A marine contractor inspects and tidies underwater structures on the deep seabed: picking up samples, tools and debris, and working close to the bottom where a free-swimming vehicle would stir up silt and drift. It needs a tethered underwater tracked crawler with a manipulator arm and gripper, driven by an operator on the support ship. The crawler must cross soft ground and stones, turn on the spot, and show the operator the ground and the work in front of it. If the supply fails or the stop button is pressed, every axis must hold where it is, also on a slope.

It works in sea water and silt, and is washed and serviced on deck. The ship's crane lowers it in a swell, so lifting points must carry twice the weight. The ship supplies isolated 1000 V DC, at most 3 A, through 3,000 m of 11 mm tether with 2.5 mm² power cores and a data pair.

The maker is a small machine shop that builds subsea equipment to order. At this volume it can justify only one dedicated forming tool.

| Need | Target or limit |
|---|---|
| Volume | 2 a year |
| Working depth | 2,900 m, 300 bar |
| Power aboard | 2,500 W |
| Payload in the gripper | 5 kg (50 N) at full reach |
| Reach from the shoulder to the grip | at least 0.9 m |
| Pick-up | from the seabed ahead |
| Gripper opening | at least 90 mm |
| Speed on flat ground | at least 0.35 m/s |
| Slope, also a ramp in air | 30° |
| Step | 200 mm |
| Size on deck, arm parked, without tether and sling | 2.0 m long, 1.3 m wide, 1.4 m high |
| Mass in air, ready to dive | at most 350 kg |
| View | lit seabed from 0.4 m ahead of the frame |

---

**1. Loads first.** I estimate 240 kg dry. A count by groups could reach 275 kg, and 27 l of oil come on top, so I size for 300 kg.
- Ramp of 30° in air: 300 × 9.81 × sin 30° / 4 = 368 N a track. With only the belt's round end on the ground (radius 138 mm), that is 51 N m.
- Turning on the spot on four round ends, at friction 0.6: 0.6 × 736 N × 415 / 502 = 365 N a track at most, or 50 N m.
- Lift in a swell: 2 × 300 × 9.81 / 2 = 2.9 kN on each of two eyes.

**2. Four tracks that swing, not two fixed ones.** A fixed track with the same 138 mm end meets a 200 mm step above its axle and pushes against a wall. A short track on each corner, swung up 45° about its sprocket, puts its far wheel's centre 330 mm up. Swung down, it lifts the body off mud. The price is eight motors instead of two. Wheel centres are 272 mm apart and the flippers' axes 830 mm, so two flippers turned inward pass with 10 mm between them.

**3. Oil where things turn, air only for electronics.** A dry gear case would have a flat lid 232 mm wide inside its walls. At 30 MPa, with 240 MPa allowed, it needs about 232 × √(0.5 × 30 / 240) = 58 mm of aluminium, and its shaft seals would face 300 bar. Filled with oil at 0.3 bar over the sea, the lid's skin is 6 mm and ordinary lip seals serve. Each side's two drives hold 12.5 l. Cold and pressure shrink that by 3.8 %, or 0.48 l, so each side has a 1.5 l compensator. Two of 0.3 l serve the arm.

Converter, computer and drivers need air. They sit in two 6061 tubes, 125 mm outside and 100 mm inside. At 300 bar the bore sees √3 × 30 × 62.5² / (62.5² − 50²) = 144 MPa. The caps' seats, bored to 102 mm, see 156 MPa; the yield is 240.

**4. Motors up in the frame.** On the flipper's axis, 72 mm motor cans would hang 102 mm above the ground and catch stones. Two trains of pinion, idler and wheel in each corner lift them to 396 mm, into the frame's 75 mm window. One train turns the sprocket shaft, the other the hollow swing shaft around it.

| Axis | Needs | Has |
|---|---|---|
| Track | 51 N m on the ramp, at most 61 N m in a turn | 16.5 × 75/17, less losses = 70 N m |
| Flipper, two lifting half the weight | 736 N × 0.272 m = 200 N m | 60 × 75/17, less losses = 254 N m |

The crossed roller bearing, 50 × 80 mm, takes the track's overhang. A track brake holds 0.8 × 33 × 75/17 = 116 N m.

**5. A belt that lives with sand.** The rubber belt, 160 mm wide, has an aramid cord inside. Its cogs run in an 11-tooth acetal sprocket, with windows that let sand out sideways. The idler recoils 15 mm against two polyurethane springs, which start at 1,140 N and add 190 N/mm. A stone under the belt then moves the idler before it overloads the cord.

**6. A flooded frame.** Welded 6061 box rails, 30 mm wide with 4 mm walls, form a frame of 600 × 1,100 × 195 mm. Holes flood and drain them, so depth doesn't load them. Two 30 mm square beams carry the arm and deck.

**7. Five arm axes from three joint sizes.** The upper arm is 430 mm. The forearm is 400 mm, offset by 90 mm. With the hand, the grip reaches 1,001 mm. Each joint has a frameless motor, strain wave reducer, crossed roller bearing, brake and encoder in an oil-filled can. I take 7, 6 and 3 kg for the upper link, forearm with wrist, and gripper, at 0.3, 0.7 and 0.95 m.

| Axis | Needs at full stretch | Reducer, rated | Motor × ratio × 0.7 |
|---|---|---|---|
| Waist, on a 30° slope | 117 × sin 30° = 59 N m in water | 137 | 157 |
| Shoulder | 49 + 90 = 139 N m in air; water carries about a quarter of the links, which leaves 117 | 137 | 157 |
| Elbow | about 59 N m in air | 67 | 76 |
| Wrist pitch | about 13 N m | 24 | 25 |
| Wrist roll | less than wrist pitch | 24 | 25 |

Three dowels in each driven output take the reducer's peak torque; the screws' grip takes the rated one.

**8. A gripper that holds without power.** At friction 0.5, two pads need 50 N to hold the payload. A 0.5 N m gearmotor turns a twin lead screw of 1.5 mm lead: 290 N at each nut, about 190 N after friction in the guide. Its 3.8° lead angle locks it. The jaws open 108 mm. The motor's lead crosses the roll joint as a flat coil in a flooded housing, because the joint turns from −90° to 270°.

**9. Supply, cables and stop.** The tether's 42 ohm leave 874 V at 3 A, or 2.6 kW for the 2.5 kW converter. The computer slows the drives to keep them within 2.4 kW. Oil-filled hoses, 10 × 7 mm to the corners and 7 × 5 mm on the arm, carry the wires. Loops cross the waist with slack for 150° either way. The arm's oil arrives through its own hoses, so any plug can be pulled with the circuits shut. The stop button on the ship opens the 1000 V. When the supply falls, a relay drops torque and closes all thirteen brakes, even if the motors hold up the 48 V.

**10. Eyes in the front windows.** A camera and two lamps sit behind the frame's face, sheltered from knocks. The name plate's edge lies 31 mm below and 16 mm ahead of the lens, which leaves 63° of downward view.

**Making, at two a year**
- Frame: rails and bars sawn, drilled, welded in a jig, painted.
- Flat plates: cut by laser or milled, then drilled or tapped.
- Gear cases, cheeks and arm blocks: milled from plate. Deep pockets have 11 mm inside corners for the cutter.
- Cans, caps, hubs and shafts: turned. Lands under the output seals are ground and hard-chromed.
- Gears: hobbed. Pinions, idlers and the tracks' drive wheels are case hardened, with bores ground afterwards.
- Belt: moulded round its cord. This is the one dedicated forming tool.
- Bought: motors, reducers, bearings, seals, brakes, connectors, compensators, camera and lamps.

**Assembly and service**
1. Weld and paint the frame.
2. Build each corner drive on the bench, with its trim weight, and bolt it on with six M10.
3. Fit inner track plate, wheels and belt with the idler drawn back, then the outer plate.
4. Fit the compensators, then the main can, which is closed on the bench: its two wired caps slide in from the ends, and a drawer connector joins them.
5. Fit the deck. Build the arm upward from its dowelled base, then the gripper.
6. Screw on camera and lamps; each comes off alone.
7. Plug in, vacuum-test the pressure cans, fill the drives and joints with oil under vacuum, bleed and zero the axes.

**Check against the brief**
- Volume: met; one dedicated forming tool.
- Depth: to be tested. The cans' caps are 32 mm thick. At 28 mm the blind earth thread, 15 mm off centre on the inner face, would see about 240 MPa by the flat-plate formula, which is also the yield. At 32 mm it sees 240 × (28 / 32)² = 184 MPa, and the port edges about 157 MPa. Before release the caps must pass a proof test.
- Power: to be tested. The converter must exceed 95 % efficiency, and not all axes can run at full load together.
- Payload: met in water by estimate. In air at full stretch the shoulder is 2 N m over its rating, so on deck the arm lifts bent. Whether that will do is still to be asked of the buyer.
- Reach: met, 1,001 mm.
- Pick-up: met; the pads' middle comes down to 26 mm above the ground, 316 mm ahead of the frame.
- Opening: met, 108 mm.
- Speed: met, 0.39 m/s (31 rpm on a 119 mm pitch radius).
- Slope: torque met, 70 against 51 N m; grip on silt to be tested.
- Turning on the spot: torque met. With the weight shared evenly, a track slips at 0.6 × 736 = 442 N, so however the flippers stand it asks at most 442 × 0.138 = 61 N m, against 70.
- Soft ground: not shown. Flat belts press with 300 × 9.81 / (4 × 0.272 × 0.16) = 17 kPa on average, less what the water carries; the buyer must name the silt's strength.
- Sea water: zinc anodes sit on drives, tracks, cans and arm; their life is to be worked out.
- Step: to be tested. The gear cases' drain plugs hang 42 mm above the ground and can touch unless the flippers lift the body.
- Size: met. Length 1.79 m with the flippers flat, width 1,164 mm, height about 1.24 m over the hoses.
- Mass: to be weighed. The estimates run from 264 to 300 kg. Above 340 kg, M12 lifting eyes would no longer carry twice the weight even in a vertical pull. The M16 eyes carry it up to the limit of 350 kg on legs at 45°, which then pull 350 × 9.81 / cos 45° = 4,856 N each, against 4,905 N.
- Lifting: met, also with a plain sling whose legs slant by up to 45°. They pull 2.94 / cos 45° = 4.2 kN, and both lifting eyes are M16, rated at 4.9 kN for such legs. M12 eyes would carry the vertical pull, 2.9 kN against 3.3 kN, but only 2.4 kN on slanted legs. They would need a lifting beam, and sooner or later someone will hook on a plain sling. The model still draws its sling on two M12 eyes at the tail, which are too weak for this: it must move to the M16 eyes before release. Each eye's lug is welded to its rail all round, 3 mm deep and flush on top. The slanted pull puts about 4.0 kN on the 60 mm upper weld, or 22 MPa, and welded 6061 yields at about 105 MPa.
- View: met; seabed seen from about 0.2 m and lit from about 0.3 m. Nothing is seen beside or behind the front rail, so the crawler turns to look.
- Holding on loss of supply: brakes on all thirteen axes and a self-locking gripper; the flippers' brakes are to be tested under load. Tracks hold 116 against 51 N m, and the arm's three joint sizes 320, 160 and 48 against 139, 59 and 13. The flippers' brakes have no torque specified yet; they need at least 200 / (200 × 75/17) = 0.23 N m at the motor.
- Other weak spot: at full belt take-up, inward flippers pass by only 2 mm. The computer must keep a side's two from pointing inward together, or the take-up must shrink.

design.py (build123d, millimetres) builds the pieces and their assembly, and ends with product, the parts list, where each made piece names the folder of its shop programs. Its other words: bodies: what moves as one, the first standing still; joins: how the copies of a body hold; joints: a tree, each at 0 in the pose drawn; stops: copies that meet at the end of a range; couples: gears, screws, belts and cables; springs: their two ends; cables: drawn only; order: each copy with the way it comes from, and how far; show: about six seconds of the product at work; yearly: how many are made in a year; spec: the ratings, loads, sizes and flows of such a product; drives: what moves each axis; tools: tool points with their payload; tolerances: datums, sizes and fits that matter, by piece. Part 1 of 5:

FILE: design.py
"""Four-flipper seabed crawler with a five-axis arm and a gripper. The front is -y."""

import math
from types import SimpleNamespace as Sizes

from build123d import *


# Frame
FRAME_W, FRAME_L, FRAME_TOP = 600, 1100, 488
RAIL_W, RAIL_WALL, TOP_RAIL_H, LOW_RAIL_H, WINDOW_H = 30, 4, 55, 65, 75
FRAME_LOW = FRAME_TOP - TOP_RAIL_H - WINDOW_H - LOW_RAIL_H
POST_W, END_POST_X, SIDE_POST_Y = 60, 205, 240
DRAIN_D, DRAIN_END = 10, 45  # holes in the rails' floors
BEAM, BEAM_X = 30, 130  # two square bars carry the arm and the deck
BEAM_L = FRAME_L - 2 * RAIL_W
FLAT_T, BEARER_H, BEARER_Y = 15, 40, 170  # bearers of the main pressure can
TETHER_BAR_W, TETHER_Y = 60, 450
SEAT_W, SEAT_L = 30, FRAME_W / 2 - RAIL_W - BEAM_X - BEAM / 2
DECK_W, DECK_L, DECK_T, DECK_Y, DECK_PITCH = 300, 660, 3, 75, 300
TAIL_EYE_Y, LIFT_Y = 495, -55  # the lifting eyes stand abreast of the centre of gravity
LIFT_LUG = Sizes(w=40, length=60, h=30)
SIGN_T, FRONT_SIGN, SIDE_SIGN = 2, (434, 77), (530, 85)
TIE_X = -170
COMPENSATOR = Sizes(d=56, length=300, stub=30, height=32, feet=160, holes=76, foot_t=6, y=125)
DRIVE_COMPENSATOR = Sizes(d=110, length=300, height=60, holes=36, y=75)

# Corner gear case: z runs outboard from the frame's side, x along the vehicle, y up from the flipper's axis
AXIS_Y, AXIS_Z = 415, 138
CASE_HALF, CASE_TOP, CASE_LOW, CASE_KEEL, CASE_T, SHOULDER_R = 130, 335, -93, 62, 110, 12
CASE_WALL, CASE_FLOOR, CASE_SPLIT, CASE_PAD, PAD_EDGE = 14, 7, 83, 20, 150
LID_T, LID_SKIN = CASE_T - CASE_SPLIT, 6
CUTTER_R = 11  # inside corners of deep pockets
CASE_BOLTS = [(x, z - AXIS_Z) for x in (-85, 0, 85) for z in (FRAME_TOP - TOP_RAIL_H / 2, FRAME_LOW + LOW_RAIL_H / 2)]
LID_TOP_SCREWS, LID_NOTCH = [(s * 45, 330) for s in (-1, 1)], 12  # on flat seats, sunk below the rounded shoulder
LID_SCREWS = [(s * x, y) for s in (-1, 1) for x, y in ((125, 290), (125, 200), (125, 110), (125, 10), (58, -88))]
LID_DOWELS, LID_SLOT = [(-125, 245), (125, 60)], Sizes(length=5, depth=9)  # the lid has a hole for the first, and for the second a slot that points at the first
PLATE_T, PLATE_SCREWS = 5, [(z, y) for z in (14, 55, 96) for y in (322, 36)]
MODULE, PINION_TEETH, IDLER_TEETH, WHEEL_TEETH, GEAR_W, BACKLASH = 2, 17, 92, 75, 18, 0.15
GEAR_MID, GEAR_GAP, PINION_L = 63, 3.2, 42  # the track's gears lie inboard of GEAR_MID, the flipper's outboard
IDLER_Y = MODULE * (IDLER_TEETH + WHEEL_TEETH) / 2
AXLE_SEAT, AXLE_JOURNAL = 20.045, 19.96  # pressed into the case, and running in the bushes
MOTOR_X = 60
MOTOR_Y = IDLER_Y + math.sqrt((MODULE * (IDLER_TEETH + PINION_TEETH) / 2) ** 2 - MOTOR_X**2)
GEARMOTOR = Sizes(d=62, head=96, motor_d=45, length=215, pilot=40, pcd=52, sunk=12, shaft=15, tip=81)
MOTOR_CAN = Sizes(d=72, tail_d=58, length=226, flange_d=96, flange_t=8, ring=66.5)
MOTOR_CAN_SCREWS = [(x, y) for x in (-39, 39) for y in (-16, 16)]
SWING_BEARING, SWING_BEARING_Z = Sizes(d=50, od=80, w=13, pitch=64.3, roller=4.9), 94
SWING_LAND, SWING_HEX, SWING_BORE, SWING_FLANGE, SWING_PCD = 60, 41, 27, 86, 70
SWING_CLAMP = Sizes(d=62, t=6, z=74, gap=0.3, pcd=36.5)  # its face lies at z, on the wheel, and stays this gap off the shaft's end
NIP = 0.1  # a seal's holder stays this far off its flange's face, so that its spigot clamps the bearing's split outer ring
CARRIER_D, CARRIER_T, CARRIER_PCD, DRIVE_LAND = 116, 11, 103, 25
SEAL_TRACK = 24.9  # 24.95 with its hard chrome: h11 for the seal, and the 6805 passes over it freely
RETAINER = Sizes(d=80, bore=37, t=3, pcd=70)  # holds the 6004's outer ring; the driver reaches its screws through the drive wheel
DRIVE_END, DRIVE_HUB_D, BUSH_GAP = 5, 35, 1.2  # the drive shaft's inner end, and the room between its outer step and the bush's flange
PILOT_PLAY = 0.1  # of spigots from 40 across
BUSH_PLAY = 0.1  # of journals in the wet acetal bushes, which swell by 0.04
DOWEL_FIT, DOWEL_PLAY, DOWEL_POSITION = 0.01, 0.02, 0.02  # ISO 2338 m6: holes are reamed under size in the hubs, over size in what slips on, and the arm's lie within this zone
BEARING_FIT, SMALL_BEARING_FIT = 0.02, 0.006  # N7 and K7 seats, where an outer ring has a shoulder on one side only
GUSSET, GUSSET_FOOT, BRACE_W, BRACE_T, BRACE_PITCH = 158, 10, 130, 10, 100
CORNER_RIB = Sizes(w=14, t=8, x=-18, y=144, along=(-115, -68), down=(61, 109), over=10)  # an angle behind each corner plate's gusset
WEIGHT_L, WEIGHT_BACK, WEIGHT_HOLE, WEIGHT_HOLES, WEIGHT_PITCH = 175, -184, 35, [(-152, 28), (-93, 28), (-152, 85)], 100
ANODE = Sizes(length=85, w=20, t=10, pitch=60)
# A button anode sits on a bare spot of each can cap and each link of the arm; screws in bare threads bond the link's pieces to it
BUTTON = Sizes(d=25, t=10, grip=4, screw=8)
TOWER_ANODE, PEDESTAL_ANODE, SHOULDER_ANODE, ELBOW_ANODE, WRIST_ANODE, GRIPPER_ANODE, CAP_ANODE = (52, 37), (0, 16), (52, -30), (42, 10), (84, 36), (-30, 14), (-36, -6)

# Track unit: x runs from the sprocket to the idler, z outboard from the frame's side
FLIPPER_ANGLE = 45
LUG_PITCH, SPROCKET_TEETH, LUGS = 68, 11, 19
CENTRES = (LUGS - SPROCKET_TEETH) * LUG_PITCH / 2
WHEEL_R, CARCASS, BELT_W, BELT_MID = 116, 7, 160, 202
TREAD_H = AXIS_Z - WHEEL_R - CARCASS
TREAD_L, TREAD_TOP, SLIT_W, SLIT_DEPTH = 56, 36, 8, 42
COG_R, COG_W, COG_PLAY = 9, 40, 2  # cogs inside the belt drive it and guide it, with this play a side
CORD_R, CORD_T = SPROCKET_TEETH * LUG_PITCH / (2 * math.pi), 1  # the cord lies on the pitch line and carries the pull
WHEEL_W, SIDE_GAP, SIDE_T, SIDE_R = 60, 64, 8, 102
SIDE_IN = BELT_MID - SIDE_GAP / 2  # the inner side plate's face toward the wheels
ROLLER_D, PIN_D, HUB_D, HUB_L, HUB_PCD = 56, 16, 40, 56, 56
HUB_SQUARE, HUB_CORNER, HUB_RECESS, HUB_SUNK, HUB_FLANGE = 36, 6.5, 78, 12, 5  # the square drives the sprocket, at 14 MPa under peak torque
ROLLERS = [(CENTRES / 2, s * (WHEEL_R - ROLLER_D / 2)) for s in (-1, 1)]
STAYS = [(CENTRES / 2 - 4, s * 40) for s in (-1, 1)]
MUD = Sizes(outer=92, outer_r=18, inner=56, inner_r=9, groove_r=6)  # windows between the wheels' spokes, and cross grooves in the sprocket's rim
# Each idler's axle slides in slots against two caged springs: 1140 N hold it out, and it gives way by 190 N a mm to what gets under the belt.
# A strand gains 150 N for each mm of sand round half a wheel, and has 2 kN at full recoil, with 9 mm. Peak torque moves the idler by 5; the cogs would need 14 to jump
RECOIL_SPRING = Sizes(d=25, bore=10.5, free=70, fitted=64, rate=95, height=18.5)
RECOIL, TAKE_UP = 15, 4  # inward and outward travel; at full take-up two flippers still pass by 2
AXLE_END_D, AXLE_FLATS, SLIDE_PLAY = 20, 16, 0.2  # the play is on each side
AXLE_CAP, TENSION_H, TENSION_SCREW = Sizes(length=24, w=28, floor=5), 32, 100
TENSION_BLOCK = Sizes(length=16, w=56, lug=26, ear=12, pitch=41)
TENSION_X = CENTRES - AXLE_CAP.length / 2 - RECOIL_SPRING.fitted - TENSION_BLOCK.length / 2
TENSION_BOLTS = [(0, s * TENSION_BLOCK.pitch / 2) for s in (-1, 1)]

# Arm joints in three sizes: z runs from the output face into the can
LARGE = Sizes(
    name="Large", can=124, length=126, foot=68, foot_w=64, foot_l=70, foot_m=8, foot_pitch=44, port_z=88, land=65, pilot=30, out_m=6, out_pcd=52, nose_m=5, nose_pcd=110,
    out_n=8, dowel=Sizes(d=6, length=16, proud=8), nose_t=8, nose_grip=3,
    seal=(65, 85, 8), bearing=Sizes(d=60, od=90, w=13, pitch=74.2, roller=4.9, grams=(173, 127)), ball=("6800", 10, 19, 5),
    gear=Sizes(size=32, ratio=160, rated=137, peak=372, od=110, w=14, pcd=100, m=5, length=44, pd=81.28, boss=52, bore=26, boss_pcd=40, n=8, boss_m=8, p=6.2, hub=31.4, shaft=14, set=4, grams=(445, 178, 267)),
    motor=Sizes(od=85, stack=13, coils=5.5, gap=63, bore=51, rim=2.2, torque=1.4, grams=(164, 168, 120)), brake=Sizes(d=66, h=15, grip=10, pcd=56, torque=2, grams=(260, 30)))
MEDIUM = Sizes(
    name="Medium", can=100, length=116, foot=56, foot_w=56, foot_l=62, foot_m=6, foot_pitch=38, port_z=78, land=45, pilot=20, out_m=5, out_pcd=35, nose_m=4, nose_pcd=84,
    out_n=6, dowel=Sizes(d=5, length=12, proud=6), nose_t=10, nose_grip=4,
    seal=(45, 62, 8), bearing=Sizes(d=40, od=65, w=10, pitch=52, roller=3.8, grams=(93, 67)), ball=("688", 8, 16, 5),
    gear=Sizes(size=25, ratio=160, rated=67, peak=176, od=85, w=10, pcd=75, m=4, length=37, pd=63.5, boss=40, bore=20, boss_pcd=30, n=8, boss_m=6, p=5.2, hub=25.1, shaft=11, set=4, grams=(210, 84, 126)),
    motor=Sizes(od=60, stack=14, coils=4.5, gap=43, bore=33, rim=1.8, torque=0.68, grams=(95, 78, 69)), brake=Sizes(d=54, h=13, grip=10, pcd=46, torque=1, grams=(150, 18)))
SMALL = Sizes(
    name="Small", can=74, length=105, foot=47.5, foot_w=40, foot_l=52, foot_m=5, foot_pitch=26, port_z=66, land=30, pilot=10, out_m=4, out_pcd=22, nose_m=3, nose_pcd=62,
    out_n=4, dowel=Sizes(d=4, length=10, proud=4), nose_t=9, nose_grip=4,
    seal=(30, 47, 7), bearing=Sizes(d=25, od=41, w=8, pitch=32.7, roller=3, grams=(29, 21)), ball=("685", 5, 11, 5),
    gear=Sizes(size=17, ratio=120, rated=24, peak=54, od=60, w=6.5, pcd=54, m=3, length=32.5, pd=43.18, boss=27.2, bore=11, boss_pcd=19, n=6, boss_m=4, p=4.6, hub=18.8, shaft=8, set=3, grams=(75, 30, 45)),
    motor=Sizes(od=44, stack=14, coils=3.5, gap=31, bore=22, rim=1.5, torque=0.3, grams=(72, 25, 40)), brake=Sizes(d=46, h=10, grip=6, pcd=38, torque=0.4, grams=(85, 10)))
STAND_OFF, COVER_T, COVER_SPIGOT, PIVOT_D, PIVOT_L, HOLDER_FLANGE, HOLDER_END, ENCODER_PITCH = 1.5, 5, 6, 20, 13, 6, 6, 24
NOSE_PILOT, SPLINE_PLAY, BORE_RELIEF, VENT_Z, LEAD_ANGLE = 3, 0.03, 0.5, 36, -60
JOURNAL_PLAY = 0.01  # the rotor's ground front journal slides into its pilot bearing, which lies in a blind bore of the hub
CAN_SEAM = Sizes(inset=20, w=2, depth=0.6)  # a line round each end of the large cans
for j in (LARGE, MEDIUM, SMALL):
    j.half = j.length / 2 + STAND_OFF  # from the can's middle to each cheek
    j.bore = j.gear.od + BORE_RELIEF
    j.bearing_z = j.nose_t + NOSE_PILOT
    j.cup_z = j.bearing_z + j.bearing.w + 3.5
    j.spline_z = j.cup_z + j.gear.length - j.gear.w - j.gear.p
    j.holder_z = j.spline_z + j.gear.w
    j.rotor_z = j.holder_z + j.gear.p + 0.5
    j.wall_z = j.rotor_z + 2 + j.motor.stack + j.motor.coils + 1
    j.brake_z = j.wall_z + HOLDER_END
    j.encoder_z = j.brake_z + j.brake.h
    j.front_ball_z = j.bearing_z + j.bearing.w - 1.5 - j.ball[3]
    j.journal, j.journal_z = j.ball[1] - JOURNAL_PLAY, j.front_ball_z + j.ball[3] + 0.1
    j.dowel.tight, j.dowel.slip = j.dowel.d - DOWEL_FIT, j.dowel.d + DOWEL_PLAY
    j.cover_pcd = (j.can + j.gear.od) / 2
    j.flank = math.degrees(math.atan2(j.foot_w / 2, j.foot) + math.acos(j.can / 2 / math.hypot(j.foot, j.foot_w / 2)))

# Arm links
ARM_Y, SHOULDER_Z, UPPER_ARM, FOREARM, ELBOW_OFFSET = -440, 713, 430, 400, 90
ELBOW_ANGLE, WRIST_ANGLE = 120, -16
BASE_W, BASE_FRONT, BASE_BACK, BASE_T, BASE_BOLT_YS = 292, -90, 105, 10, (-45, 25, 90)
BASE_DOWEL_Y = -10
TOWER_GAP, TOWER_T, TOWER_HALF, TOWER_H, TOWER_PITCH, TOWER_WINDOW = 170, 12, 80, 106, 100, (36, 44)
POST_T, POST_REACH, POST_PITCH = 8, 45, 82  # the tower's front posts
TOWER_FRONT = POST_T - TOWER_HALF
WAIST_Z = FRAME_TOP + BASE_T + 1 + LARGE.length  # the waist can's upper face
PEDESTAL_W, PEDESTAL_FRONT, PEDESTAL_T, PEDESTAL_TOP = 110, 55, 20, 35
PEDESTAL_BEVEL, PEDESTAL_TOE = 24, 4  # the shoulder's web dips here when the arm reaches for the seabed
WAIST_RANGE, WAIST_OVERRUN, STOP_R, STOP_D, STOP_ANGLE = 150, 5, 73, 10, 52  # a pin under the pedestal meets one of two in the tower's top
SHOULDER_UP = SHOULDER_Z - WAIST_Z - STAND_OFF
SHOULDER_CHEEK = Sizes(r=48, t=10, reach=111, cap=12, pitch=30)
WEB_H, WEB_T, WEB_PITCH = 44, 8, 26
ELBOW_CHEEK = Sizes(r=44, t=8, end_r=30, reach=80, block=24, web=54, pitch=20)
WRIST_CHEEK = Sizes(r=40, t=8, reach=123, top=-11, low=64, cap=8, pitch=14, middle_row=25, roll=84, nose=56)
WRIST_GUSSET = Sizes(t=8, toe=20, toe_depth=6.5, heel=5, depth=18.5, screws=(25, 40), side=14.5)  # behind the front plate's corners, clear of the roll joint
UPPER_TUBE = Sizes(d=90, start=SHOULDER_CHEEK.reach + SHOULDER_CHEEK.cap, hole=40, holes=(47, 122, 197), spigot=24, joint=MEDIUM)
FOREARM_TUBE = Sizes(d=70, start=ELBOW_CHEEK.reach + ELBOW_CHEEK.block / 2, hole=26, holes=(42, 97, 152, 207), spigot=22, joint=SMALL)
TUBE_WALL, TUBE_FLANGE, TUBE_SCREW = 4, 5, 12
TUBE_SEAT_WALL, BOND_PLAY = 3.75, 0.1  # the tubes' ends are bored for their spigots
UPPER_TUBE.length = UPPER_ARM - UPPER_TUBE.start - TUBE_FLANGE - MEDIUM.foot
FOREARM_TUBE.length = FOREARM - FOREARM_TUBE.start - TUBE_FLANGE - SMALL.foot
WRIST_CAP = Sizes(d=66, pcd=52, left=10, right=31)

# Gripper: x along the bar, y toward the finger tips, z up to the roll joint
BAR_HALF, BAR_H, BAR_FRONT, BAR_BACK, BAR_END = 89, 26, -28, 25, 18
SCREW_Y, SCREW_Z, CHANNEL_W, CHANNEL_TOP, GRIP_MODULE, GRIP_TEETH, GRIP_LEAD = 7, -14.5, 16, -7, 0.8, 22, 1.5
GRIP_MOTOR_Y, GRIP_MOTOR_D, GRIP_MOTOR_L, END_SCREWS = SCREW_Y - GRIP_MODULE * GRIP_TEETH, 16, 62, (-24.5, 21)
JAW_T, JAW_X, FINGER_TIP, FINGER_LOW = 32, 56, 70, -38
JAW_PLAY, NUT_PITCH, DIMPLE = 0.1, 18, 1.2  # the play leaves room for hard anodising on both faces of the guide
MOUTH_W, LEDGE_Z, NECK_H = 11, -22, 5  # the channel is a T-slot, whose ledges carry the jaws
GRIP_COVER, GRIP_COVER_T, GRIP_COVER_XS, GRIP_CABLE = (116, 20), 3, (-52, -40, 40, 52), 4
PAD, PAD_T, GRIP_Y, GRIP_Z = (36, 24), 2, 49, -24
# The gripper's lead crosses the roll joint as a flat coil, shut in a flooded housing above the bar's sweep, which is too low for two turns to cross.
# The coil is 550 long: wound up at -90 degrees it needs 530, and unwound at 270 the housing has room for 570
GRIP_NECK = Sizes(d=30, h=9, boss=46, boss_h=4, lead_r=18.5, slot=5.5, slot_depth=18, first=-40, last=-115)  # the lead rises through the boss between these angles
COIL = Sizes(w=107, length=73, y=-2.5, corner=20, room=(102, 69), pitch=(78, 62), floor=3, high=4.5, roof=1.5, play=1, outlet=(-44.5, 2), clip=(-49, 20))
COIL.z, COIL.top = GRIP_NECK.boss_h + COIL.high / 2, GRIP_NECK.boss_h + COIL.high + COIL.roof
CLIP = Sizes(w=8, t=0.8, reach=7)

CAN_D, CAN_WALL, CAN_SEAT, ARM_CAN_L, MAIN_CAN_L, CAP_T, CAP_SPIGOT, CAP_PCD, CAP_GRIP = 125, 12.5, 102, 252, 440, 18, 14, 114, 10
CAN_PORT_R, CAN_PORTS = 34, (35, 90, 145, 235, 305)
RELIEF_PORT = (0, -38)
CAMERA_PORT, TRAY_WAY = (37, -9), 6  # the main can's front cap has a sixth connector, whose wires pass a bush in the tray's lip
ARM_CAN_Y, ARM_CAN_DROP = 161, 37
RING_T, RING_BOSS, RING_REACH, RING_PITCH, RING_LUG, RING_BORE, RING_BAND, RING_SLIT = 10, 20, 83, 24, 78.5, 130, 5, 6
LINER_T = 3  # rubber in each ring, squeezed by 0.5. At 300 bar tube and rubber shrink by 0.14 of that, and a ring still holds 2 kN
# The blind-mate connector's halves stay a gap apart, and its contacts mate at any gap from 0 to 4: the trays' and the tube's tolerances and 300 bar change it by 1.4 at most
DRAWER = Sizes(w=48, h=44, socket=12, plug=6, nose=9, gap=2, pin=3.6, pins=[(-9, 0), (9, 0)])
TRAY_W, TRAY_T, TRAY_LIP, TRAY_SCREWS = 86, 3, 22, [(-30, 15), (30, 15)]
TRAY_L = (MAIN_CAN_L - DRAWER.socket - DRAWER.gap - DRAWER.plug) / 2 - CAP_SPIGOT
DRAWER.screws = [(s * 5, TRAY_L - 6) for s in (-1, 1)]
BOARD_W, BOARD_L, BOARD_T, BOARD_PITCH, BOARD_YS, STANDOFF_H = 76, 170, 1.6, (66, 160), (100, 93), 8
BOARD_CHANNELS, BOARD_MOTOR_X, BOARD_SIGNAL_X, BOARD_BUS_X, BOARD_BUS_YS = (-45, -12, 21, 54), -31, 33, 2, (-63.5, 79)
BOARD_SUPPLY, SUPPLY_MOUTH = (-24, -76), 16.4  # the XT60 faces across the board, over a bare lane of 37: its plug is 20 long, and comes out in 8
SERVO = Sizes(w=35, length=30, h=12, x=-3, pin_x=-17, pitch=5.08, hole=1.6)
BOARD_HOLES = [(s * BOARD_PITCH[0] / 2, y) for s in (-1, 1) for y in (-BOARD_PITCH[1] / 2, sum(BOARD_CHANNELS) / 4, BOARD_PITCH[1] / 2)]
BRICK, BRICK_PITCH, BRICK_Y = (61, 117), (51, 107), 108
CONVERTER_H, CHOPPER_H, COMPUTER_H, SADDLE_FLOOR = 13, 13, 15, 4
# Saddles above and below each tray press soft pads against the tube, which centres the tray's free end between them
SADDLE_GAP, GAP_PAD_T = 2.6, 3
SADDLE_R = CAN_D / 2 - CAN_WALL - SADDLE_GAP
SADDLES = {
    "Heat": Sizes(x=0, w=BRICK[0], length=BRICK[1], flat=TRAY_T / 2 + CONVERTER_H, pad="Brick"),
    "Chopper": Sizes(x=0, w=BRICK[0], length=BRICK[1], flat=TRAY_T / 2 + COMPUTER_H + CHOPPER_H, pad="Brick"),
    "Servo": Sizes(x=SERVO.x, w=24, length=BOARD_CHANNELS[-1] - BOARD_CHANNELS[0] + SERVO.length - 6, flat=TRAY_T / 2 + STANDOFF_H + BOARD_T + SERVO.h, pad="Servo"),
}
FUSE_Y, FUSE_L, FUSE_BASE, EARTH_Y = 36, 36, 5, 15
SOCKET_L, PLUG_L, PENETRATOR_H, COUPLING_L = 32, 40, 14, 40
ARM_HOSE, MOTOR_HOSE = Sizes(d=7, bore=5, way=4.2), Sizes(d=10, bore=7, way=6)  # polyurethane, and the clear way through its fitting
MANIFOLD = Sizes(inner=3, outer=28, back=-12, front=-95, h=24, flange=10, flange_w=20, flange_h=40, x=12, first=-21, pitch=19, gallery=7)

# A camera and two lamps look out of the front windows, behind the frame's face. Each, and their splitter, has a spigot and two screws in a tab that is welded to the frame
TAB = Sizes(w=20, t=8, root=32, tip=23, pitch=34, pilot=8.3, back=22)  # root and tip count from the pilot hole, back from the frame's face
UNIT_SPIGOT = Sizes(d=8, length=4)
VIEW_Z = FRAME_TOP - TOP_RAIL_H - TAB.root
CAMERA = Sizes(x=-85, d=44, front=8, back=22, dome=13, ear=(22, 46), ear_t=4, offset=33, gland_z=-15, lead=5)
LAMP = Sizes(x=END_POST_X + POST_W / 2 + TAB.root, d=48, h=14, sunk=4, dome=8, proud=6, gland_y=-17, lead=4)
LEAD_GLAND = Sizes(d=9, h=3)
SPLITTER = Sizes(z=342, length=48, w=26, h=18, sunk=6, pitch=24, sleeve=16, lead=7)  # behind the lower front rail
MICRO = Sizes(d=16, length=24, nose=10, depth=10, plug=22)  # the small connectors of camera and lamps

# Metric screws
PITCH = {2.5: 0.45, 3: 0.5, 4: 0.7, 5: 0.8, 6: 1, 8: 1.25, 10: 1.5, 12: 1.75}
CLEAR = {2.5: 2.9, 3: 3.4, 4: 4.5, 5: 5.5, 6: 6.6, 8: 9, 10: 11}
HEAD = {2.5: 4.5, 3: 5.5, 4: 7, 5: 8.5, 6: 10, 8: 13, 10: 16}
COUNTERBORE = {3: 6, 4: 7.6, 5: 9.5, 6: 11, 8: 14}
KEY = {2.5: 2, 3: 2.5, 4: 3, 5: 4, 6: 5, 8: 6, 10: 8}
WASHER_T, NUT_H = 1.6, 5.2  # M6

ON = (Align.CENTER, Align.CENTER, Align.MIN)
UNDER = (Align.CENTER, Align.CENTER, Align.MAX)
CENTRE = [(0, 0)]


# Sketches and features that many pieces share


def polar(r, angle):
    return (r * math.cos(math.radians(angle)), r * math.sin(math.radians(angle)))


def circle_of(pcd, count, start=0):
    return [polar(pcd / 2, start + 360 * k / count) for k in range(count)]


def corners(w, h, x=0, y=0):
    return [(x + a * w / 2, y + b * h / 2) for a in (-1, 1) for b in (-1, 1)]


def top(z):
    return Plane.XY.offset(z)


def bottom(z):
    """A face that looks down; its y runs the other way."""
    return Plane((0, 0, z), x_dir=(1, 0, 0), z_dir=(0, 0, -1))


def side_x(x):
    """A face that looks away from the origin along x; spots on it are (y, z) on the right and (-y, z) on the left."""
    s = math.copysign(1, x)
    return Plane((x, 0, 0), x_dir=(0, s, 0), z_dir=(s, 0, 0))


def side_y(y):
    """A face that looks away from the origin along y; spots on it are (x, z) in front and (-x, z) behind."""
    s = math.copysign(1, y)
    return Plane((0, y, 0), x_dir=(-s, 0, 0), z_dir=(0, s, 0))


def radial(r, angle, z):
    return Plane((*polar(r, angle), z), x_dir=(0, 0, 1), z_dir=(*polar(1, angle), 0))


def outline(*points, plane=Plane.XY):
    """A polygon; a third number rounds that corner."""
    with BuildSketch(plane) as shape:
        with BuildLine():
            Polyline(*[p[:2] for p in points], close=True)
        make_face()
        for x, y, r in (p for p in points if len(p) == 3):
            fillet(shape.vertices().sort_by_distance((x, y, 0))[0], r)
    return shape.sketch


def half_section(*points):
    """The section of a turned piece as (diameter, z); a third number chamfers that corner."""
    spots = [Vector(p[0] / 2, p[1]) for p in points]
    path = []
    for k, (p, spot) in enumerate(zip(points, spots)):
        neighbours = (spots[k - 1], spots[(k + 1) % len(spots)])
        path += [spot + (n - spot).normalized() * p[2] for n in neighbours] if len(p) == 3 else [spot]
    return outline(*[(v.X, v.Y) for v in path], plane=Plane.XZ)


def centre_hole(d, z, inward):
    """The rim and the point of a 60 degree centre."""
    return (d, z), (0, z + inward * round(d / 2 * math.sqrt(3), 3))


def drill(face, spots, d, depth):
    with Locations(face):
        with Locations(*spots):
            Cylinder(d / 2, depth, align=UNDER, mode=Mode.SUBTRACT)


def tap(face, spots, m, engaged):
    """Blind threads, drilled about three pitches deeper than the screws reach."""
    drill(face, spots, m, math.ceil(2 * (engaged + 3 * PITCH[m])) / 2)


def counterbore(face, spots, m, depth, sunk=None):
    drill(face, spots, CLEAR[m], depth)
    drill(face, spots, COUNTERBORE[m], sunk or m + 0.2)


def countersink(face, spots, m, depth):
    drill(face, spots, CLEAR[m], depth)
    with Locations(face):
        with Locations(*spots):
            Cone(m / 2, 1.12 * m, 0.62 * m, align=UNDER, mode=Mode.SUBTRACT)


def seat(face, spots, d, depth, lead=0.5):
    """A bore with a lead-in."""
    drill(face, spots, d, depth)
    with Locations(face):
        with Locations(*spots):
            Cone(d / 2, d / 2 + lead, lead, align=UNDER, mode=Mode.SUBTRACT)


def teeth(module, count, backlash, z=0):
    """An involute gear of 20 degrees with a tooth on +x. The hob rounds its roots, which are drawn sharp"""
    pitch, pressure = module * count / 2, math.radians(20)
    base, root, tip = pitch * math.cos(pressure), pitch - 1.25 * module, pitch + module

    def half_tooth(r):
        a = math.acos(min(base / r, 1))
        return math.degrees((math.pi * module / 2 - backlash) / (2 * pitch) + math.tan(pressure) - pressure - math.tan(a) + a)

    flank = (max(base, root), pitch, tip)
    with BuildSketch(top(z)) as gear:
        with BuildLine():
            for a in (360 * k / count for k in range(count)):
                for s in (-1, 1):
                    ThreePointArc(*[polar(r, a + s * half_tooth(r)) for r in flank])
                    if root < base:
                        Line(polar(root, a + s * half_tooth(root)), polar(base, a + s * half_tooth(base)))
                Line(polar(tip, a - half_tooth(tip)), polar(tip, a + half_tooth(tip)))
                Line(polar(root, a + half_tooth(root)), polar(root, a + 360 / count - half_tooth(root)))
        make_face()
    return gear.sketch


def keyway(bore, width, depth, z0, z1):
    """To DIN 6885; the broach leaves R0.25 in its corners, which are drawn sharp"""
    with Locations((0, 0, z0)):
        Box(bore / 2 + depth, width, z1 - z0, align=(Align.MIN, Align.CENTER, Align.MIN), mode=Mode.SUBTRACT)


def link_outline(r, end_r, end, z=0):
    """Two circles and their tangents."""
    length, way = math.hypot(*end), math.degrees(math.atan2(end[1], end[0]))
    spread = math.degrees(math.acos((r - end_r) / length))
    near, far = [polar(r, way + a) for a in (spread, 180, -spread)], [Vector(end) + polar(end_r, way + a) for a in (spread, 0, -spread)]
    with BuildSketch(top(z)) as shape:
        with BuildLine():
            ThreePointArc(*near)
            ThreePointArc(*far)
            Line(near[0], far[0])
            Line(near[2], far[2])
        make_face()
    return shape.sketch


def drop_outline(r, first, second, z=0):
    """A circle drawn out by its tangents to two corners on the +x side, the first at the lower y."""
    a, b = (math.degrees(math.atan2(p[1], p[0]) + s * math.acos(r / math.hypot(*p))) for s, p in ((-1, first), (1, second)))
    with BuildSketch(top(z)) as shape:
        with BuildLine():
            Polyline(polar(r, a), first, second, polar(r, b))
            ThreePointArc(polar(r, b), (-r, 0), polar(r, a))
        make_face()
    return shape.sketch


# Frame


def make_rail(length, height, side):
    """Mitred box tube along x, its outer wall at -y. It floods through its inner wall, and drains through its floor at both ends, in the middle and at each post."""
    with BuildPart() as rail:
        extrude(outline((-length / 2, -RAIL_W / 2), (length / 2, -RAIL_W / 2), (length / 2 - RAIL_W, RAIL_W / 2), (RAIL_W - length / 2, RAIL_W / 2)), height / 2, both=True)
        Box(length, RAIL_W - 2 * RAIL_WALL, height - 2 * RAIL_WALL, mode=Mode.SUBTRACT)
        if side:
            bolts = [(s * AXIS_Y + x, 0) for s in (-1, 1) for x, _ in CASE_BOLTS[::2]]
            drill(side_y(-RAIL_W / 2), bolts, CLEAR[10], RAIL_WALL)
            drill(side_y(RAIL_W / 2), bolts, 18, RAIL_WALL)
        else:
            drill(side_y(RAIL_W / 2), [(s * 60, (height - DRAIN_D) / 2 - RAIL_WALL - 1) for s in (-1, 1)], DRAIN_D, RAIL_WALL)  # air leaves under the roof
        posts = [(s * (SIDE_POST_Y if side else END_POST_X), 0) for s in (-1, 1)]
        drill(bottom(-height / 2), posts + [(k * (length / 2 - DRAIN_END), 0) for k in (-1, 0, 1)], DRAIN_D, RAIL_WALL)
        if height == LOW_RAIL_H:
            drill(top(height / 2), posts, DRAIN_D, RAIL_WALL)  # the posts drain through the lower rails
    return rail.part


def make_post():
    with BuildPart() as post:
        Box(POST_W, RAIL_W, WINDOW_H, align=ON)
        Box(POST_W - 2 * RAIL_WALL, RAIL_W - 2 * RAIL_WALL, WINDOW_H, align=ON, mode=Mode.SUBTRACT)
        drill(side_y(RAIL_W / 2), [(0, 15), (0, WINDOW_H - 15)], 8, RAIL_WALL)  # flood holes
    return post.part


def make_deck_beam():
    with BuildPart() as beam:
        Box(BEAM, BEAM_L, BEAM, align=UNDER)
        tap(top(0), [(0, ARM_Y + y) for y in BASE_BOLT_YS], 8, 15)
        drill(top(0), [(0, ARM_Y + BASE_DOWEL_Y)], 6, 10)
        tap(top(0), [(0, DECK_Y + k * DECK_PITCH) for k in (-1, 0, 1)], 5, 9)
        drill(top(0), [(0, TAIL_EYE_Y)], 12, BEAM)
    return beam.part


def make_lifting_lug():
    with BuildPart() as lug:
        Box(LIFT_LUG.w, LIFT_LUG.length, LIFT_LUG.h, align=UNDER)
        drill(top(0), CENTRE, 16, LIFT_LUG.h)
    return lug.part


def make_can_bearer():
    with BuildPart() as bearer:
        Box(FRAME_W - 2 * RAIL_W, BEARER_H, FLAT_T, align=UNDER)
        drill(top(0), [(s * RING_PITCH / 2, 0) for s in (-1, 1)], 6, FLAT_T)
    return bearer.part


def make_tether_bar():
    with BuildPart() as bar:
        Box(2 * BEAM_X - BEAM, TETHER_BAR_W, FLAT_T, align=UNDER)
        drill(top(0), CENTRE, 20, FLAT_T)  # M20 x 1.5 for the tether's termination
    return bar.part


def make_compensator_seat():
    with BuildPart() as bar:
        Box(SEAT_L, SEAT_W, FLAT_T, align=UNDER)
        drill(top(0), [(s * COMPENSATOR.holes / 2, 0) for s in (-1, 1)], 5, FLAT_T)
        countersink(top(0), [(s * DRIVE_COMPENSATOR.holes / 2, 0) for s in (-1, 1)], 6, FLAT_T)
    return bar.part


TAB_SCREWS = [(s * TAB.pitch / 2, 0) for s in (-1, 1)]


def make_mounting_tab():
    with BuildPart() as tab:
        with Locations(((TAB.tip - TAB.root) / 2, 0)):
            Box(TAB.root + TAB.tip, TAB.w, TAB.t, align=UNDER)
        seat(top(0), CENTRE, TAB.pilot, TAB.t)
        drill(top(0), TAB_SCREWS, 4, TAB.t)
    return tab.part


DECK_SCREWS = [(s * BEAM_X, k * DECK_PITCH) for s in (-1, 1) for k in (-1, 0, 1)]


def make_deck():
    with BuildPart() as deck:
        with BuildSketch():
            RectangleRounded(DECK_W, DECK_L, 12)
            with Locations((0, -DECK_L / 2 + 110), (0, DECK_L / 2 - 110)):
                SlotOverall(100, 25, mode=Mode.SUBTRACT)  # hand holds
        extrude(amount=DECK_T)
        drill(top(DECK_T), DECK_SCREWS, CLEAR[5], DECK_T)
    return deck.part


def make_name_plate(size):
    with BuildPart() as plate:
        with BuildSketch():
            RectangleRounded(*size, 2)
        extrude(amount=SIGN_T)
    return plate.part


# Corner drives


def case_outline(inset, r, z=0):
    """The gear case seen from outboard, drawn in by inset, with corners of radius r."""
    slope = math.atan2(-CASE_LOW, CASE_HALF - CASE_KEEL)
    right = [(CASE_KEEL - inset * math.tan(slope / 2), CASE_LOW + inset), (CASE_HALF - inset, inset * math.tan(math.pi / 4 - slope / 2)), (CASE_HALF - inset, CASE_TOP - inset)]
    points = right + [(-x, y) for x, y in reversed(right)]
    return outline(*[(*p, r) if r else p for p in points], plane=top(z))


MOTORS = [(-MOTOR_X, MOTOR_Y), (MOTOR_X, MOTOR_Y)]
RETAINER_SCREWS, SWING_CLAMP_SCREWS = circle_of(RETAINER.pcd, 3), circle_of(SWING_CLAMP.pcd, 6)
GLAND_INSET, GLAND_W, GLAND_DEPTH = 10.5, 2.7, 1.55  # groove for a 2 mm O-ring
GLAND_LAND = 2.5  # between a bearing's bore and the groove round it
BLEED_Z, DRAIN_Z, OIL_WAY = 45, 25, 27.4  # the oil ways reach past the gearmotor's rim


def face_gland(face, bore):
    """The groove leaves the bore's mouth whole, to centre the seal's holder."""
    with BuildSketch(face) as groove:
        Circle(bore / 2 + GLAND_LAND + GLAND_W)
        Circle(bore / 2 + GLAND_LAND, mode=Mode.SUBTRACT)
    return groove.sketch


def make_gear_case():
    with BuildPart() as case:
        extrude(case_outline(0, 0), CASE_SPLIT)
        extrude(case_outline(CASE_WALL, CUTTER_R, CASE_PAD), CASE_SPLIT, mode=Mode.SUBTRACT)
        with BuildSketch(top(CASE_FLOOR)) as sump:
            add(case_outline(CASE_WALL, CUTTER_R))
            with Locations((0, PAD_EDGE)):
                Rectangle(2 * CASE_HALF, CASE_TOP, align=(Align.CENTER, Align.MIN), mode=Mode.SUBTRACT)
            fillet(sump.vertices().group_by(Axis.Y)[-1], CUTTER_R)
            Circle(RETAINER.d / 2, mode=Mode.SUBTRACT)  # boss of the drive shaft's bearing
        extrude(amount=CASE_PAD, mode=Mode.SUBTRACT)
        with BuildSketch(top(CASE_SPLIT)):
            add(case_outline(GLAND_INSET - GLAND_W / 2, 14 + GLAND_W / 2))
            add(case_outline(GLAND_INSET + GLAND_W / 2, 14 - GLAND_W / 2), mode=Mode.SUBTRACT)
        extrude(amount=-GLAND_DEPTH, mode=Mode.SUBTRACT)
        seat(top(CASE_PAD), CENTRE, 42, 12)  # bearing 6004, H7
        drill(top(CASE_PAD), CENTRE, 35, CASE_PAD - DRIVE_END + 1)
        tap(top(CASE_PAD), RETAINER_SCREWS, 4, 7)
        seat(top(CASE_PAD), [(0, IDLER_Y)], 20, 14)
        tap(top(CASE_SPLIT), LID_SCREWS + LID_TOP_SCREWS, 5, 10)
        drill(top(CASE_SPLIT), LID_DOWELS, 4, 9.5)
        back = bottom(0)
        for x, y in MOTORS:
            drill(back, [(x, -y)], GEARMOTOR.d + 2, GEARMOTOR.sunk)
            drill(back, [(x, -y)], GEARMOTOR.pilot, CASE_PAD)
            drill(back, [(x + a, b - y) for a, b in circle_of(GEARMOTOR.pcd, 4, 45)], CLEAR[5], CASE_PAD)
            drill(back, [(x, s * OIL_WAY - y) for s in (-1, 1)], 9, CASE_PAD)  # oil enters the motor can below, and air leaves it above
            tap(back, [(x + a, b - y) for a, b in MOTOR_CAN_SCREWS], 4, 8)
            with BuildSketch(back):
                with Locations((x, -y)):
                    Circle(MOTOR_CAN.ring / 2 + 1.9)
                    Circle(MOTOR_CAN.ring / 2 - 0.2, mode=Mode.SUBTRACT)
            extrude(amount=-1.15, mode=Mode.SUBTRACT)
        tap(back, [(x, -y) for x, y in CASE_BOLTS], 10, 12)
        drill(back, [(0, -MOTOR_Y)], 10, CASE_PAD)  # oil port M10 x 1
        drill(side_y(CASE_TOP), [(0, BLEED_Z)], 10, CASE_WALL)  # bleed plug M10 x 1
        drill(side_y(CASE_LOW), [(0, DRAIN_Z)], 10, CASE_WALL)  # drain plug M10 x 1 in the keel, where water gathers
        for s in (-1, 1):
            tap(side_x(s * CASE_HALF), [(s * y, z) for z, y in PLATE_SCREWS if z < CASE_SPLIT], 5, 7)
    return case.part


def make_gear_case_lid():
    b = SWING_BEARING
    with BuildPart() as lid:
        extrude(case_outline(0, 0), LID_T)
        fillet(lid.edges().filter_by(Axis.X).group_by(Axis.Y)[-1].sort_by(Axis.Z)[-1], SHOULDER_R)
        inner = CASE_HALF - CASE_WALL
        with BuildSketch():  # pockets between the bosses and ribs
            for s in (-1, 1):
                add(outline(*[(s * x, y, 8.5) for x, y in ((22, 62), (70, 20), (inner, 20), (inner, MOTOR_Y - 24), (22, MOTOR_Y - 24))][::s]))
            with Locations((0, (MOTOR_Y + 24 + CASE_TOP - CASE_WALL) / 2)):
                RectangleRounded(2 * inner, CASE_TOP - CASE_WALL - MOTOR_Y - 24, 8.5)
        extrude(amount=LID_T - LID_SKIN, mode=Mode.SUBTRACT)
        drill(top(LID_T), CENTRE, b.pitch + 6, LID_T)
        drill(top(LID_T), CENTRE, b.od, CASE_T - SWING_BEARING_Z)
        extrude(face_gland(top(LID_T), b.od), -GLAND_DEPTH, mode=Mode.SUBTRACT)
        tap(top(LID_T), circle_of(CARRIER_PCD, 6, 30), 5, 9)
        with BuildSketch(top(LID_T)):
            with Locations(*[(x, y + LID_NOTCH / 2) for x, y in LID_TOP_SCREWS]):
                SlotCenterToCenter(LID_NOTCH, LID_NOTCH, rotation=90)
        extrude(amount=-SHOULDER_R, mode=Mode.SUBTRACT)
        drill(top(LID_T), LID_SCREWS + LID_TOP_SCREWS, CLEAR[5], LID_T)
        inside = bottom(0)
        seat(inside, [(x, -y) for x, y in MOTORS], 32 - BEARING_FIT, 10.3)  # bearings 6002
        drill(inside, [(x, -y) for x, y in MOTORS], 25, 12)
        seat(inside, [(0, -IDLER_Y)], 20, 15)
        (x, y), (slot_x, slot_y) = LID_DOWELS
        drill(inside, [(x, -y)], 4 + DOWEL_PLAY, 9.5)
        with BuildSketch():
            with Locations((slot_x, slot_y)):
                SlotOverall(LID_SLOT.length, 4 + DOWEL_PLAY, rotation=math.degrees(math.atan2(y - slot_y, x - slot_x)))
        extrude(amount=LID_SLOT.depth, mode=Mode.SUBTRACT)
        for s in (-1, 1):
            tap(side_x(s * CASE_HALF), [(s * y, z - CASE_SPLIT) for z, y in PLATE_SCREWS if z > CASE_SPLIT], 5, 7)
    return lid.part


def make_seal_carrier():
    b = SWING_BEARING
    spigot = CASE_T - SWING_BEARING_Z - b.w
    with BuildPart() as carrier:
        revolve(half_section((b.pitch + 6, -spigot), (b.od - PILOT_PLAY, -spigot, 0.3), (b.od - PILOT_PLAY, NIP), (CARRIER_D, NIP, 0.5), (CARRIER_D, CARRIER_T, 1), (80, CARRIER_T, 0.8), (80, 2.5), (b.pitch + 6, 2.5)))
        drill(top(CARRIER_T), circle_of(CARRIER_PCD, 6, 30), CLEAR[5], CARRIER_T)
    return carrier.part


SWING_FACE = SIDE_IN - SIDE_T


def make_swing_shaft():
    b, start, end = SWING_BEARING, SWING_CLAMP.z + SWING_CLAMP.gap, SWING_FACE + 4
    with BuildPart() as shaft:
        revolve(half_section(
            (SWING_BORE, start, 0.5), (b.d, start), (b.d, SWING_BEARING_Z + b.w),
            (SWING_LAND, SWING_BEARING_Z + b.w, 1), (SWING_LAND, SWING_FACE - 12), (SWING_FLANGE, SWING_FACE - 12, 1), (SWING_FLANGE, SWING_FACE, 0.5), (50 - PILOT_PLAY, SWING_FACE), (50 - PILOT_PLAY, end, 0.5),
            (40, end, 0.8), (40, end - 8), (37 - BEARING_FIT, end - 8), (37 - BEARING_FIT, end - 16), (33, end - 16), (33, end - 18), (SWING_BORE, end - 18)))
        with BuildSketch(top(start)):  # the hexagon drives the flipper
            Circle(b.d)
            RegularPolygon((SWING_HEX - PILOT_PLAY) / 2, 6, major_radius=False, mode=Mode.SUBTRACT)
        extrude(amount=SWING_BEARING_Z + 0.5 - start, mode=Mode.SUBTRACT)
        drill(top(SWING_FACE), circle_of(SWING_PCD, 6), 8, 12)
        tap(bottom(start), SWING_CLAMP_SCREWS, 5, 10)
    return shaft.part


def make_swing_clamp_ring():
    """Six M5 press the swing wheel and the bearing's inner ring on the shaft's shoulder with 36 kN; 185 N m of tilt on the flipper ask for 14."""
    c = SWING_CLAMP
    with BuildPart() as ring:
        revolve(half_section((SWING_BORE, 0, 0.3), (c.d - PILOT_PLAY, 0, 0.5), (c.d - PILOT_PLAY, c.t, 0.5), (SWING_BORE, c.t, 0.3)))
        drill(top(c.t), SWING_CLAMP_SCREWS, CLEAR[5], c.t)
    return ring.part


def make_bearing_retainer():
    r = RETAINER
    with BuildPart() as plate:
        with BuildSketch():
            Circle(r.d / 2)
            Circle(r.bore / 2, mode=Mode.SUBTRACT)
        extrude(amount=r.t)
        drill(top(r.t), RETAINER_SCREWS, CLEAR[4], r.t)
    return plate.part


DRIVE_KEYS, SEAL_TRACK_Z = (41, SIDE_IN + 28), SWING_FACE - 4.5


def make_drive_shaft(track=SEAL_TRACK):
    """The 6004 locates it both ways, in the oil: that bearing and the drive wheel lie between a circlip and the shoulder. The 6805 and the bush float."""
    foot, wheel, hub, clip, end = CASE_PAD - 12, GEAR_MID - GEAR_GAP / 2, SIDE_IN + 2, SIDE_IN + 2 + HUB_L, SIDE_IN + SIDE_GAP
    step, tip = end - 1.5 - BUSH_GAP, end + SIDE_T + 2
    with BuildPart() as shaft:
        revolve(half_section(
            (0, DRIVE_END), (20, DRIVE_END, 0.4), (20, foot - 1.3), (19, foot - 1.3), (19, foot), (20, foot), (20, wheel), (DRIVE_LAND, wheel, 0.3), (DRIVE_LAND, SEAL_TRACK_Z - 0.5), (track, SEAL_TRACK_Z), (track, hub, 0.5),
            (22, hub), (22, clip), (21, clip), (21, clip + 1.3), (22, clip + 1.3), (22, step, 0.5), (PIVOT_D - BUSH_PLAY, step), (PIVOT_D - BUSH_PLAY, tip, 1), *centre_hole(4, tip, -1)))
        for z, d in zip(DRIVE_KEYS, (20, 22)):  # keyways DIN 6885, 6 x 6
            with BuildSketch(radial(d / 2 - 3.5, 0, z)):
                SlotOverall(32, 6)
            extrude(amount=5, mode=Mode.SUBTRACT)
    return shaft.part


def make_drive_wheel():
    """Its origin lies on the bearing."""
    length = GEAR_MID - GEAR_GAP / 2 - CASE_PAD
    with BuildPart() as wheel:
        extrude(teeth(MODULE, WHEEL_TEETH, BACKLASH, length - GEAR_W), GEAR_W)
        revolve(half_section((0, 0), (27, 0), (27, 1), (DRIVE_HUB_D, 1, 0.5), (DRIVE_HUB_D, length - GEAR_W), (0, length - GEAR_W)))
        seat(top(length), CENTRE, 20, length)
        keyway(20, 6, 2.8, 0, length)
        drill(top(length), circle_of(90, 6), 38, GEAR_W)
    return wheel.part

def make_swing_wheel():
    length = SWING_BEARING_Z - GEAR_MID - GEAR_GAP / 2
    with BuildPart() as wheel:
        extrude(teeth(MODULE, WHEEL_TEETH, BACKLASH), GEAR_W)
        revolve(half_section((0, GEAR_W), (62, GEAR_W), (62, length, 0.5), (0, length)))
        drill(bottom(0), CENTRE, SWING_CLAMP.d, SWING_CLAMP.z - GEAR_MID - GEAR_GAP / 2)  # centres the clamp ring
        with BuildSketch():
            RegularPolygon(SWING_HEX / 2, 6, major_radius=False)
        extrude(amount=length, mode=Mode.SUBTRACT)
        drill(top(GEAR_W), circle_of(99, 8), 30, GEAR_W)
    return wheel.part


def make_idler_gear():
    with BuildPart() as gear:
        extrude(teeth(MODULE, IDLER_TEETH, BACKLASH), GEAR_W)
        seat(top(GEAR_W), CENTRE, 23, GEAR_W)
        drill(top(GEAR_W), circle_of(113, 6), 50, GEAR_W)
        drill(top(GEAR_W), circle_of(149, 6, 30), 14, GEAR_W)
    return gear.part


def make_pinion():
    """Teeth inboard it drives the track, turned over it drives the flipper."""
    with BuildPart() as pinion:
        extrude(teeth(MODULE, PINION_TEETH, BACKLASH, 1.4), GEAR_W + 0.6)
        revolve(half_section((0, 0), (22, 0), (22, 1.4), (27, 1.4), (27, PINION_L - 1.4, 0.5), (22, PINION_L - 1.4), (22, PINION_L), (0, PINION_L)))
        drill(top(PINION_L), CENTRE, GEARMOTOR.shaft, PINION_L)
        keyway(GEARMOTOR.shaft, 5, 2.3, 0, PINION_L)
    return pinion.part


def make_gear_axle():
    shoulder = GEAR_MID - GEAR_GAP / 2 - GEAR_W - 0.2
    with BuildPart() as axle:
        revolve(half_section((0, CASE_PAD - 13), (AXLE_SEAT, CASE_PAD - 13, 1), (AXLE_SEAT, CASE_PAD), (28, CASE_PAD, 0.5), (28, shoulder, 0.5), (AXLE_JOURNAL, shoulder), (AXLE_JOURNAL, CASE_SPLIT + 14, 1), (0, CASE_SPLIT + 14)))
    return axle.part


def make_motor_can():
    c, g = MOTOR_CAN, GEARMOTOR
    head, deep = g.head - g.sunk + 4, c.length - 8
    with BuildPart() as can:
        revolve(half_section((g.d + 2, 0, 0.5), (c.flange_d, 0, 0.5), (c.flange_d, c.flange_t, 0.5), (c.d, c.flange_t), (c.d, head + 5, 2), (c.tail_d, head + 5), (c.tail_d, c.length, 3), (10, c.length), (10, deep), (50, deep), (50, head), (g.d + 2, head)))
        with Locations((0, c.d, 0), (0, -c.d, 0)):  # flats pass the frame's window
            Box(c.flange_d, c.d, c.flange_t, align=ON, mode=Mode.SUBTRACT)
        drill(top(c.flange_t), MOTOR_CAN_SCREWS, CLEAR[4], c.flange_t)
    return can.part


# The sloping face under each corner, in the corner plate's sketch: x runs down the slope, y into the gusset
GUSSET_LOW = FRAME_LOW - AXIS_Z - GUSSET
SLOPE = Pos(-GUSSET_FOOT - GUSSET / 2, GUSSET_LOW + GUSSET / 2) * Rot(0, 0, -45)
ANODE_Y = BRACE_T + ANODE.w / 2 + 1


def on_slope(x, y):
    return tuple((SLOPE * Pos(x, y)).position)[:2]


BRACE_SCREWS = [on_slope(s * BRACE_PITCH / 2, BRACE_T / 2 + 1) for s in (-1, 1)]
BRACE_L = 2 * CASE_HALF
WEIGHT_SHIFT = CASE_HALF + PLATE_T - WEIGHT_L / 2
RIB_SCREWS = [(x, CORNER_RIB.y) for x in CORNER_RIB.along] + [(CORNER_RIB.x, y) for y in CORNER_RIB.down]


def make_corner_plate():
    with BuildPart() as plate:
        extrude(outline((0, CASE_TOP), (0, GUSSET_LOW + GUSSET), (-GUSSET_FOOT - GUSSET, GUSSET_LOW + GUSSET), (-GUSSET_FOOT, GUSSET_LOW), (CASE_T, GUSSET_LOW, SHOULDER_R), (CASE_T, CASE_TOP, SHOULDER_R)), PLATE_T)
        drill(top(PLATE_T), PLATE_SCREWS + BRACE_SCREWS + RIB_SCREWS, CLEAR[5], PLATE_T)
        drill(top(PLATE_T), [on_slope(s * ANODE.pitch / 2, ANODE_Y) for s in (-1, 1)], 5, PLATE_T)
    return plate.part


def make_corner_rib():
    r, half = CORNER_RIB, CORNER_RIB.w / 2
    tip, foot = r.along[0] - r.over, r.down[0] - r.over
    with BuildPart() as rib:
        extrude(outline((tip, r.y + half, 3), (tip, r.y - half, 3), (r.x - half, r.y - half, 10), (r.x - half, foot, 3), (r.x + half, foot, 3), (r.x + half, r.y + half, 3)), r.t)
        drill(top(r.t), RIB_SCREWS, 5, r.t)
    return rib.part


def make_brace():
    with BuildPart() as brace:
        with BuildSketch():
            Rectangle(BRACE_W, BRACE_L)
            with Locations((0, WEIGHT_SHIFT), (0, WEIGHT_SHIFT - WEIGHT_PITCH)):
                RectangleRounded(BRACE_W - 30, WEIGHT_PITCH - 24, CUTTER_R, mode=Mode.SUBTRACT)  # lightening windows
        extrude(amount=BRACE_T)
        drill(top(BRACE_T), [(0, WEIGHT_SHIFT + s * WEIGHT_PITCH / 2) for s in (-1, 1)], CLEAR[8], BRACE_T)
        for s in (-1, 1):
            tap(side_y(s * BRACE_L / 2), [(k * BRACE_PITCH / 2, BRACE_T / 2 + 1) for k in (-1, 1)], 5, 7)
    return brace.part


def make_trim_weight():
    high, toe = GUSSET_LOW + GUSSET - 4, -GUSSET_FOOT - 5
    with BuildPart() as weight:
        extrude(outline((WEIGHT_BACK, GUSSET_LOW, 2), (toe, GUSSET_LOW), (toe, GUSSET_LOW + 5), (-GUSSET_FOOT - GUSSET + 4, high), (WEIGHT_BACK, high, 2)), WEIGHT_L / 2, both=True)
        drill(top(WEIGHT_L / 2), WEIGHT_HOLES, WEIGHT_HOLE, WEIGHT_L)
        tap(SLOPE * Rot(-90, 0, 0), [(0, s * WEIGHT_PITCH / 2) for s in (-1, 1)], 8, 15)
    return weight.part


# Track units


def belt_places():
    """Each lug's place on the belt's inner face: x along the belt, y outward."""
    arc = SPROCKET_TEETH * LUG_PITCH / 2
    for run in ((k + 0.5) * LUG_PITCH - arc / 2 for k in range(LUGS)):
        if run < 0 or run > 2 * CENTRES + arc:
            x, turn = 0, 180 + 180 * (run if run < 0 else run - 2 * CENTRES) / arc
        elif run < CENTRES:
            x, turn = run, 180
        elif run < CENTRES + arc:
            x, turn = CENTRES, 180 + 180 * (run - CENTRES) / arc
        else:
            x, turn = 2 * CENTRES + arc - run, 0
        yield Pos(x, 0) * Rot(0, 0, turn) * Pos(0, WHEEL_R)


def tread_section(z, height, narrow):
    half, crown, up = TREAD_L / 2 - narrow, TREAD_TOP / 2 - narrow, CARCASS + height
    sag = AXIS_Z - math.sqrt(AXIS_Z**2 - crown**2)
    with BuildSketch(top(z)) as shape:
        with BuildLine():
            Polyline((-crown, up - sag), (-half, 1), (half, 1), (crown, up - sag))
            ThreePointArc((crown, up - sag), (0, up), (-crown, up - sag))
        make_face()
    return shape.sketch


def make_belt_cord():
    with BuildPart() as cord:
        with BuildSketch():
            with Locations((CENTRES / 2, 0)):
                SlotCenterToCenter(CENTRES, 2 * CORD_R + CORD_T)
                SlotCenterToCenter(CENTRES, 2 * CORD_R - CORD_T, mode=Mode.SUBTRACT)
        extrude(amount=BELT_W / 2 - SLIT_DEPTH + 2, both=True)  # the mould holds its edges in the slits
    return cord.part


def make_belt():
    edge = BELT_W / 2
    rows = [(-edge, 2, 5), (12 - edge, 9, 2), (30 - edge, TREAD_H, 0), (edge - 30, TREAD_H, 0), (edge - 12, 9, 2), (edge, 2, 5)]
    with BuildPart() as tread:
        loft([tread_section(*row) for row in rows], ruled=True)
    with BuildPart() as cog:
        revolve(half_section((0, -COG_W / 2), (2 * COG_R, -COG_W / 2, 2), (2 * COG_R, COG_W / 2, 2), (0, COG_W / 2)))
    places, cord = list(belt_places()), make_belt_cord()
    with BuildPart() as belt:
        with BuildSketch():
            with Locations((CENTRES / 2, 0)):
                SlotCenterToCenter(CENTRES, 2 * (WHEEL_R + CARCASS))
                SlotCenterToCenter(CENTRES, 2 * WHEEL_R, mode=Mode.SUBTRACT)
        extrude(amount=edge, both=True)
        with Locations(*[place * Pos(LUG_PITCH / 2, 0, s * edge) for place in places for s in (-1, 1)]):
            Box(SLIT_W, 30, 2 * SLIT_DEPTH, mode=Mode.SUBTRACT)  # the edges flex as separate pads
        with Locations(*places):
            add(tread.part)
            add(cog.part)
        add(cord, mode=Mode.SUBTRACT)
    return belt.part


def make_side_plate(inner):
    with BuildPart() as plate:
        with BuildSketch():
            with Locations((CENTRES / 2, 0)):
                SlotCenterToCenter(CENTRES, 2 * SIDE_R)
            with Locations((CENTRES + (TAKE_UP - RECOIL) / 2, 0)):
                RectangleRounded(AXLE_END_D + TAKE_UP + RECOIL, AXLE_FLATS + 2 * SLIDE_PLAY, 3.5, mode=Mode.SUBTRACT)
            if inner:  # sand falls out through these
                with Locations(*[(x, y) for x in (CENTRES / 2 - 58, CENTRES / 2 + 52) for y in (-58, 58)], (CENTRES + 30, 54), (CENTRES + 30, -54)):
                    Circle(27, mode=Mode.SUBTRACT)
        extrude(amount=SIDE_T)
        face = top(SIDE_T)
        drill(face, ROLLERS + STAYS, CLEAR[8], SIDE_T)
        drill(face, [(TENSION_X, y) for _, y in TENSION_BOLTS], 8, SIDE_T)
        seat(face, CENTRE, 50 if inner else 23, SIDE_T)
        if inner:
            countersink(face, circle_of(SWING_PCD, 6), 8, SIDE_T)
        else:
            drill(face, [(CENTRES / 2 + s * ANODE.pitch / 2, 0) for s in (-1, 1)], 5, SIDE_T)
    return plate.part


SPROCKET_BOLTS = circle_of(HUB_PCD, 4)


def mud_windows():
    """They run right through a wheel and break into the floor under the cogs, which push sand into them and out at both sides."""
    window = link_outline(MUD.outer_r, MUD.inner_r, (MUD.inner - MUD.outer, 0))
    with BuildSketch() as windows:
        with PolarLocations(MUD.outer, SPROCKET_TEETH):
            add(window)
    return windows.sketch


def make_sprocket():
    """One half, with its outer face on z = 0. Two are bolted face to face, and the ends of their pockets hold the belt's cogs sideways."""
    half = WHEEL_W / 2
    with BuildPart() as wheel:
        with BuildSketch():
            Circle(WHEEL_R)
            with PolarLocations(WHEEL_R, SPROCKET_TEETH, 180 / SPROCKET_TEETH):
                Circle(MUD.groove_r, mode=Mode.SUBTRACT)
        extrude(amount=half)
        extrude(mud_windows(), half, dir=(0, 0, 1), mode=Mode.SUBTRACT)
        with BuildSketch(top(half)):
            with PolarLocations(WHEEL_R, SPROCKET_TEETH):
                Circle(COG_R + 0.5)
        extrude(amount=-COG_W / 2 - COG_PLAY, mode=Mode.SUBTRACT)
        with BuildSketch():
            RectangleRounded(HUB_SQUARE, HUB_SQUARE, HUB_CORNER)
        extrude(amount=half, mode=Mode.SUBTRACT)
        drill(bottom(0), CENTRE, HUB_RECESS, HUB_SUNK)
        drill(top(half), SPROCKET_BOLTS, CLEAR[6], half)
    return wheel.part


def make_sprocket_hub():
    under, over, barrel = WHEEL_W - HUB_SUNK, WHEEL_W - HUB_SUNK + HUB_FLANGE, HUB_SQUARE + 7
    with BuildPart() as hub:
        revolve(half_section((22, 0, 0.3), (barrel, 0, 2), (barrel, under), (70, under, 0.5), (70, over, 0.5), (HUB_D, over), (HUB_D, HUB_L, 0.5), (22, HUB_L, 0.3)))
        with BuildSketch():
            Circle(barrel)
            Rectangle(HUB_SQUARE - PILOT_PLAY, HUB_SQUARE - PILOT_PLAY, mode=Mode.SUBTRACT)
        extrude(amount=under, mode=Mode.SUBTRACT)
        keyway(22, 6, 2.8, 0, HUB_L)
        drill(top(over), SPROCKET_BOLTS, CLEAR[6], HUB_FLANGE)
    return hub.part
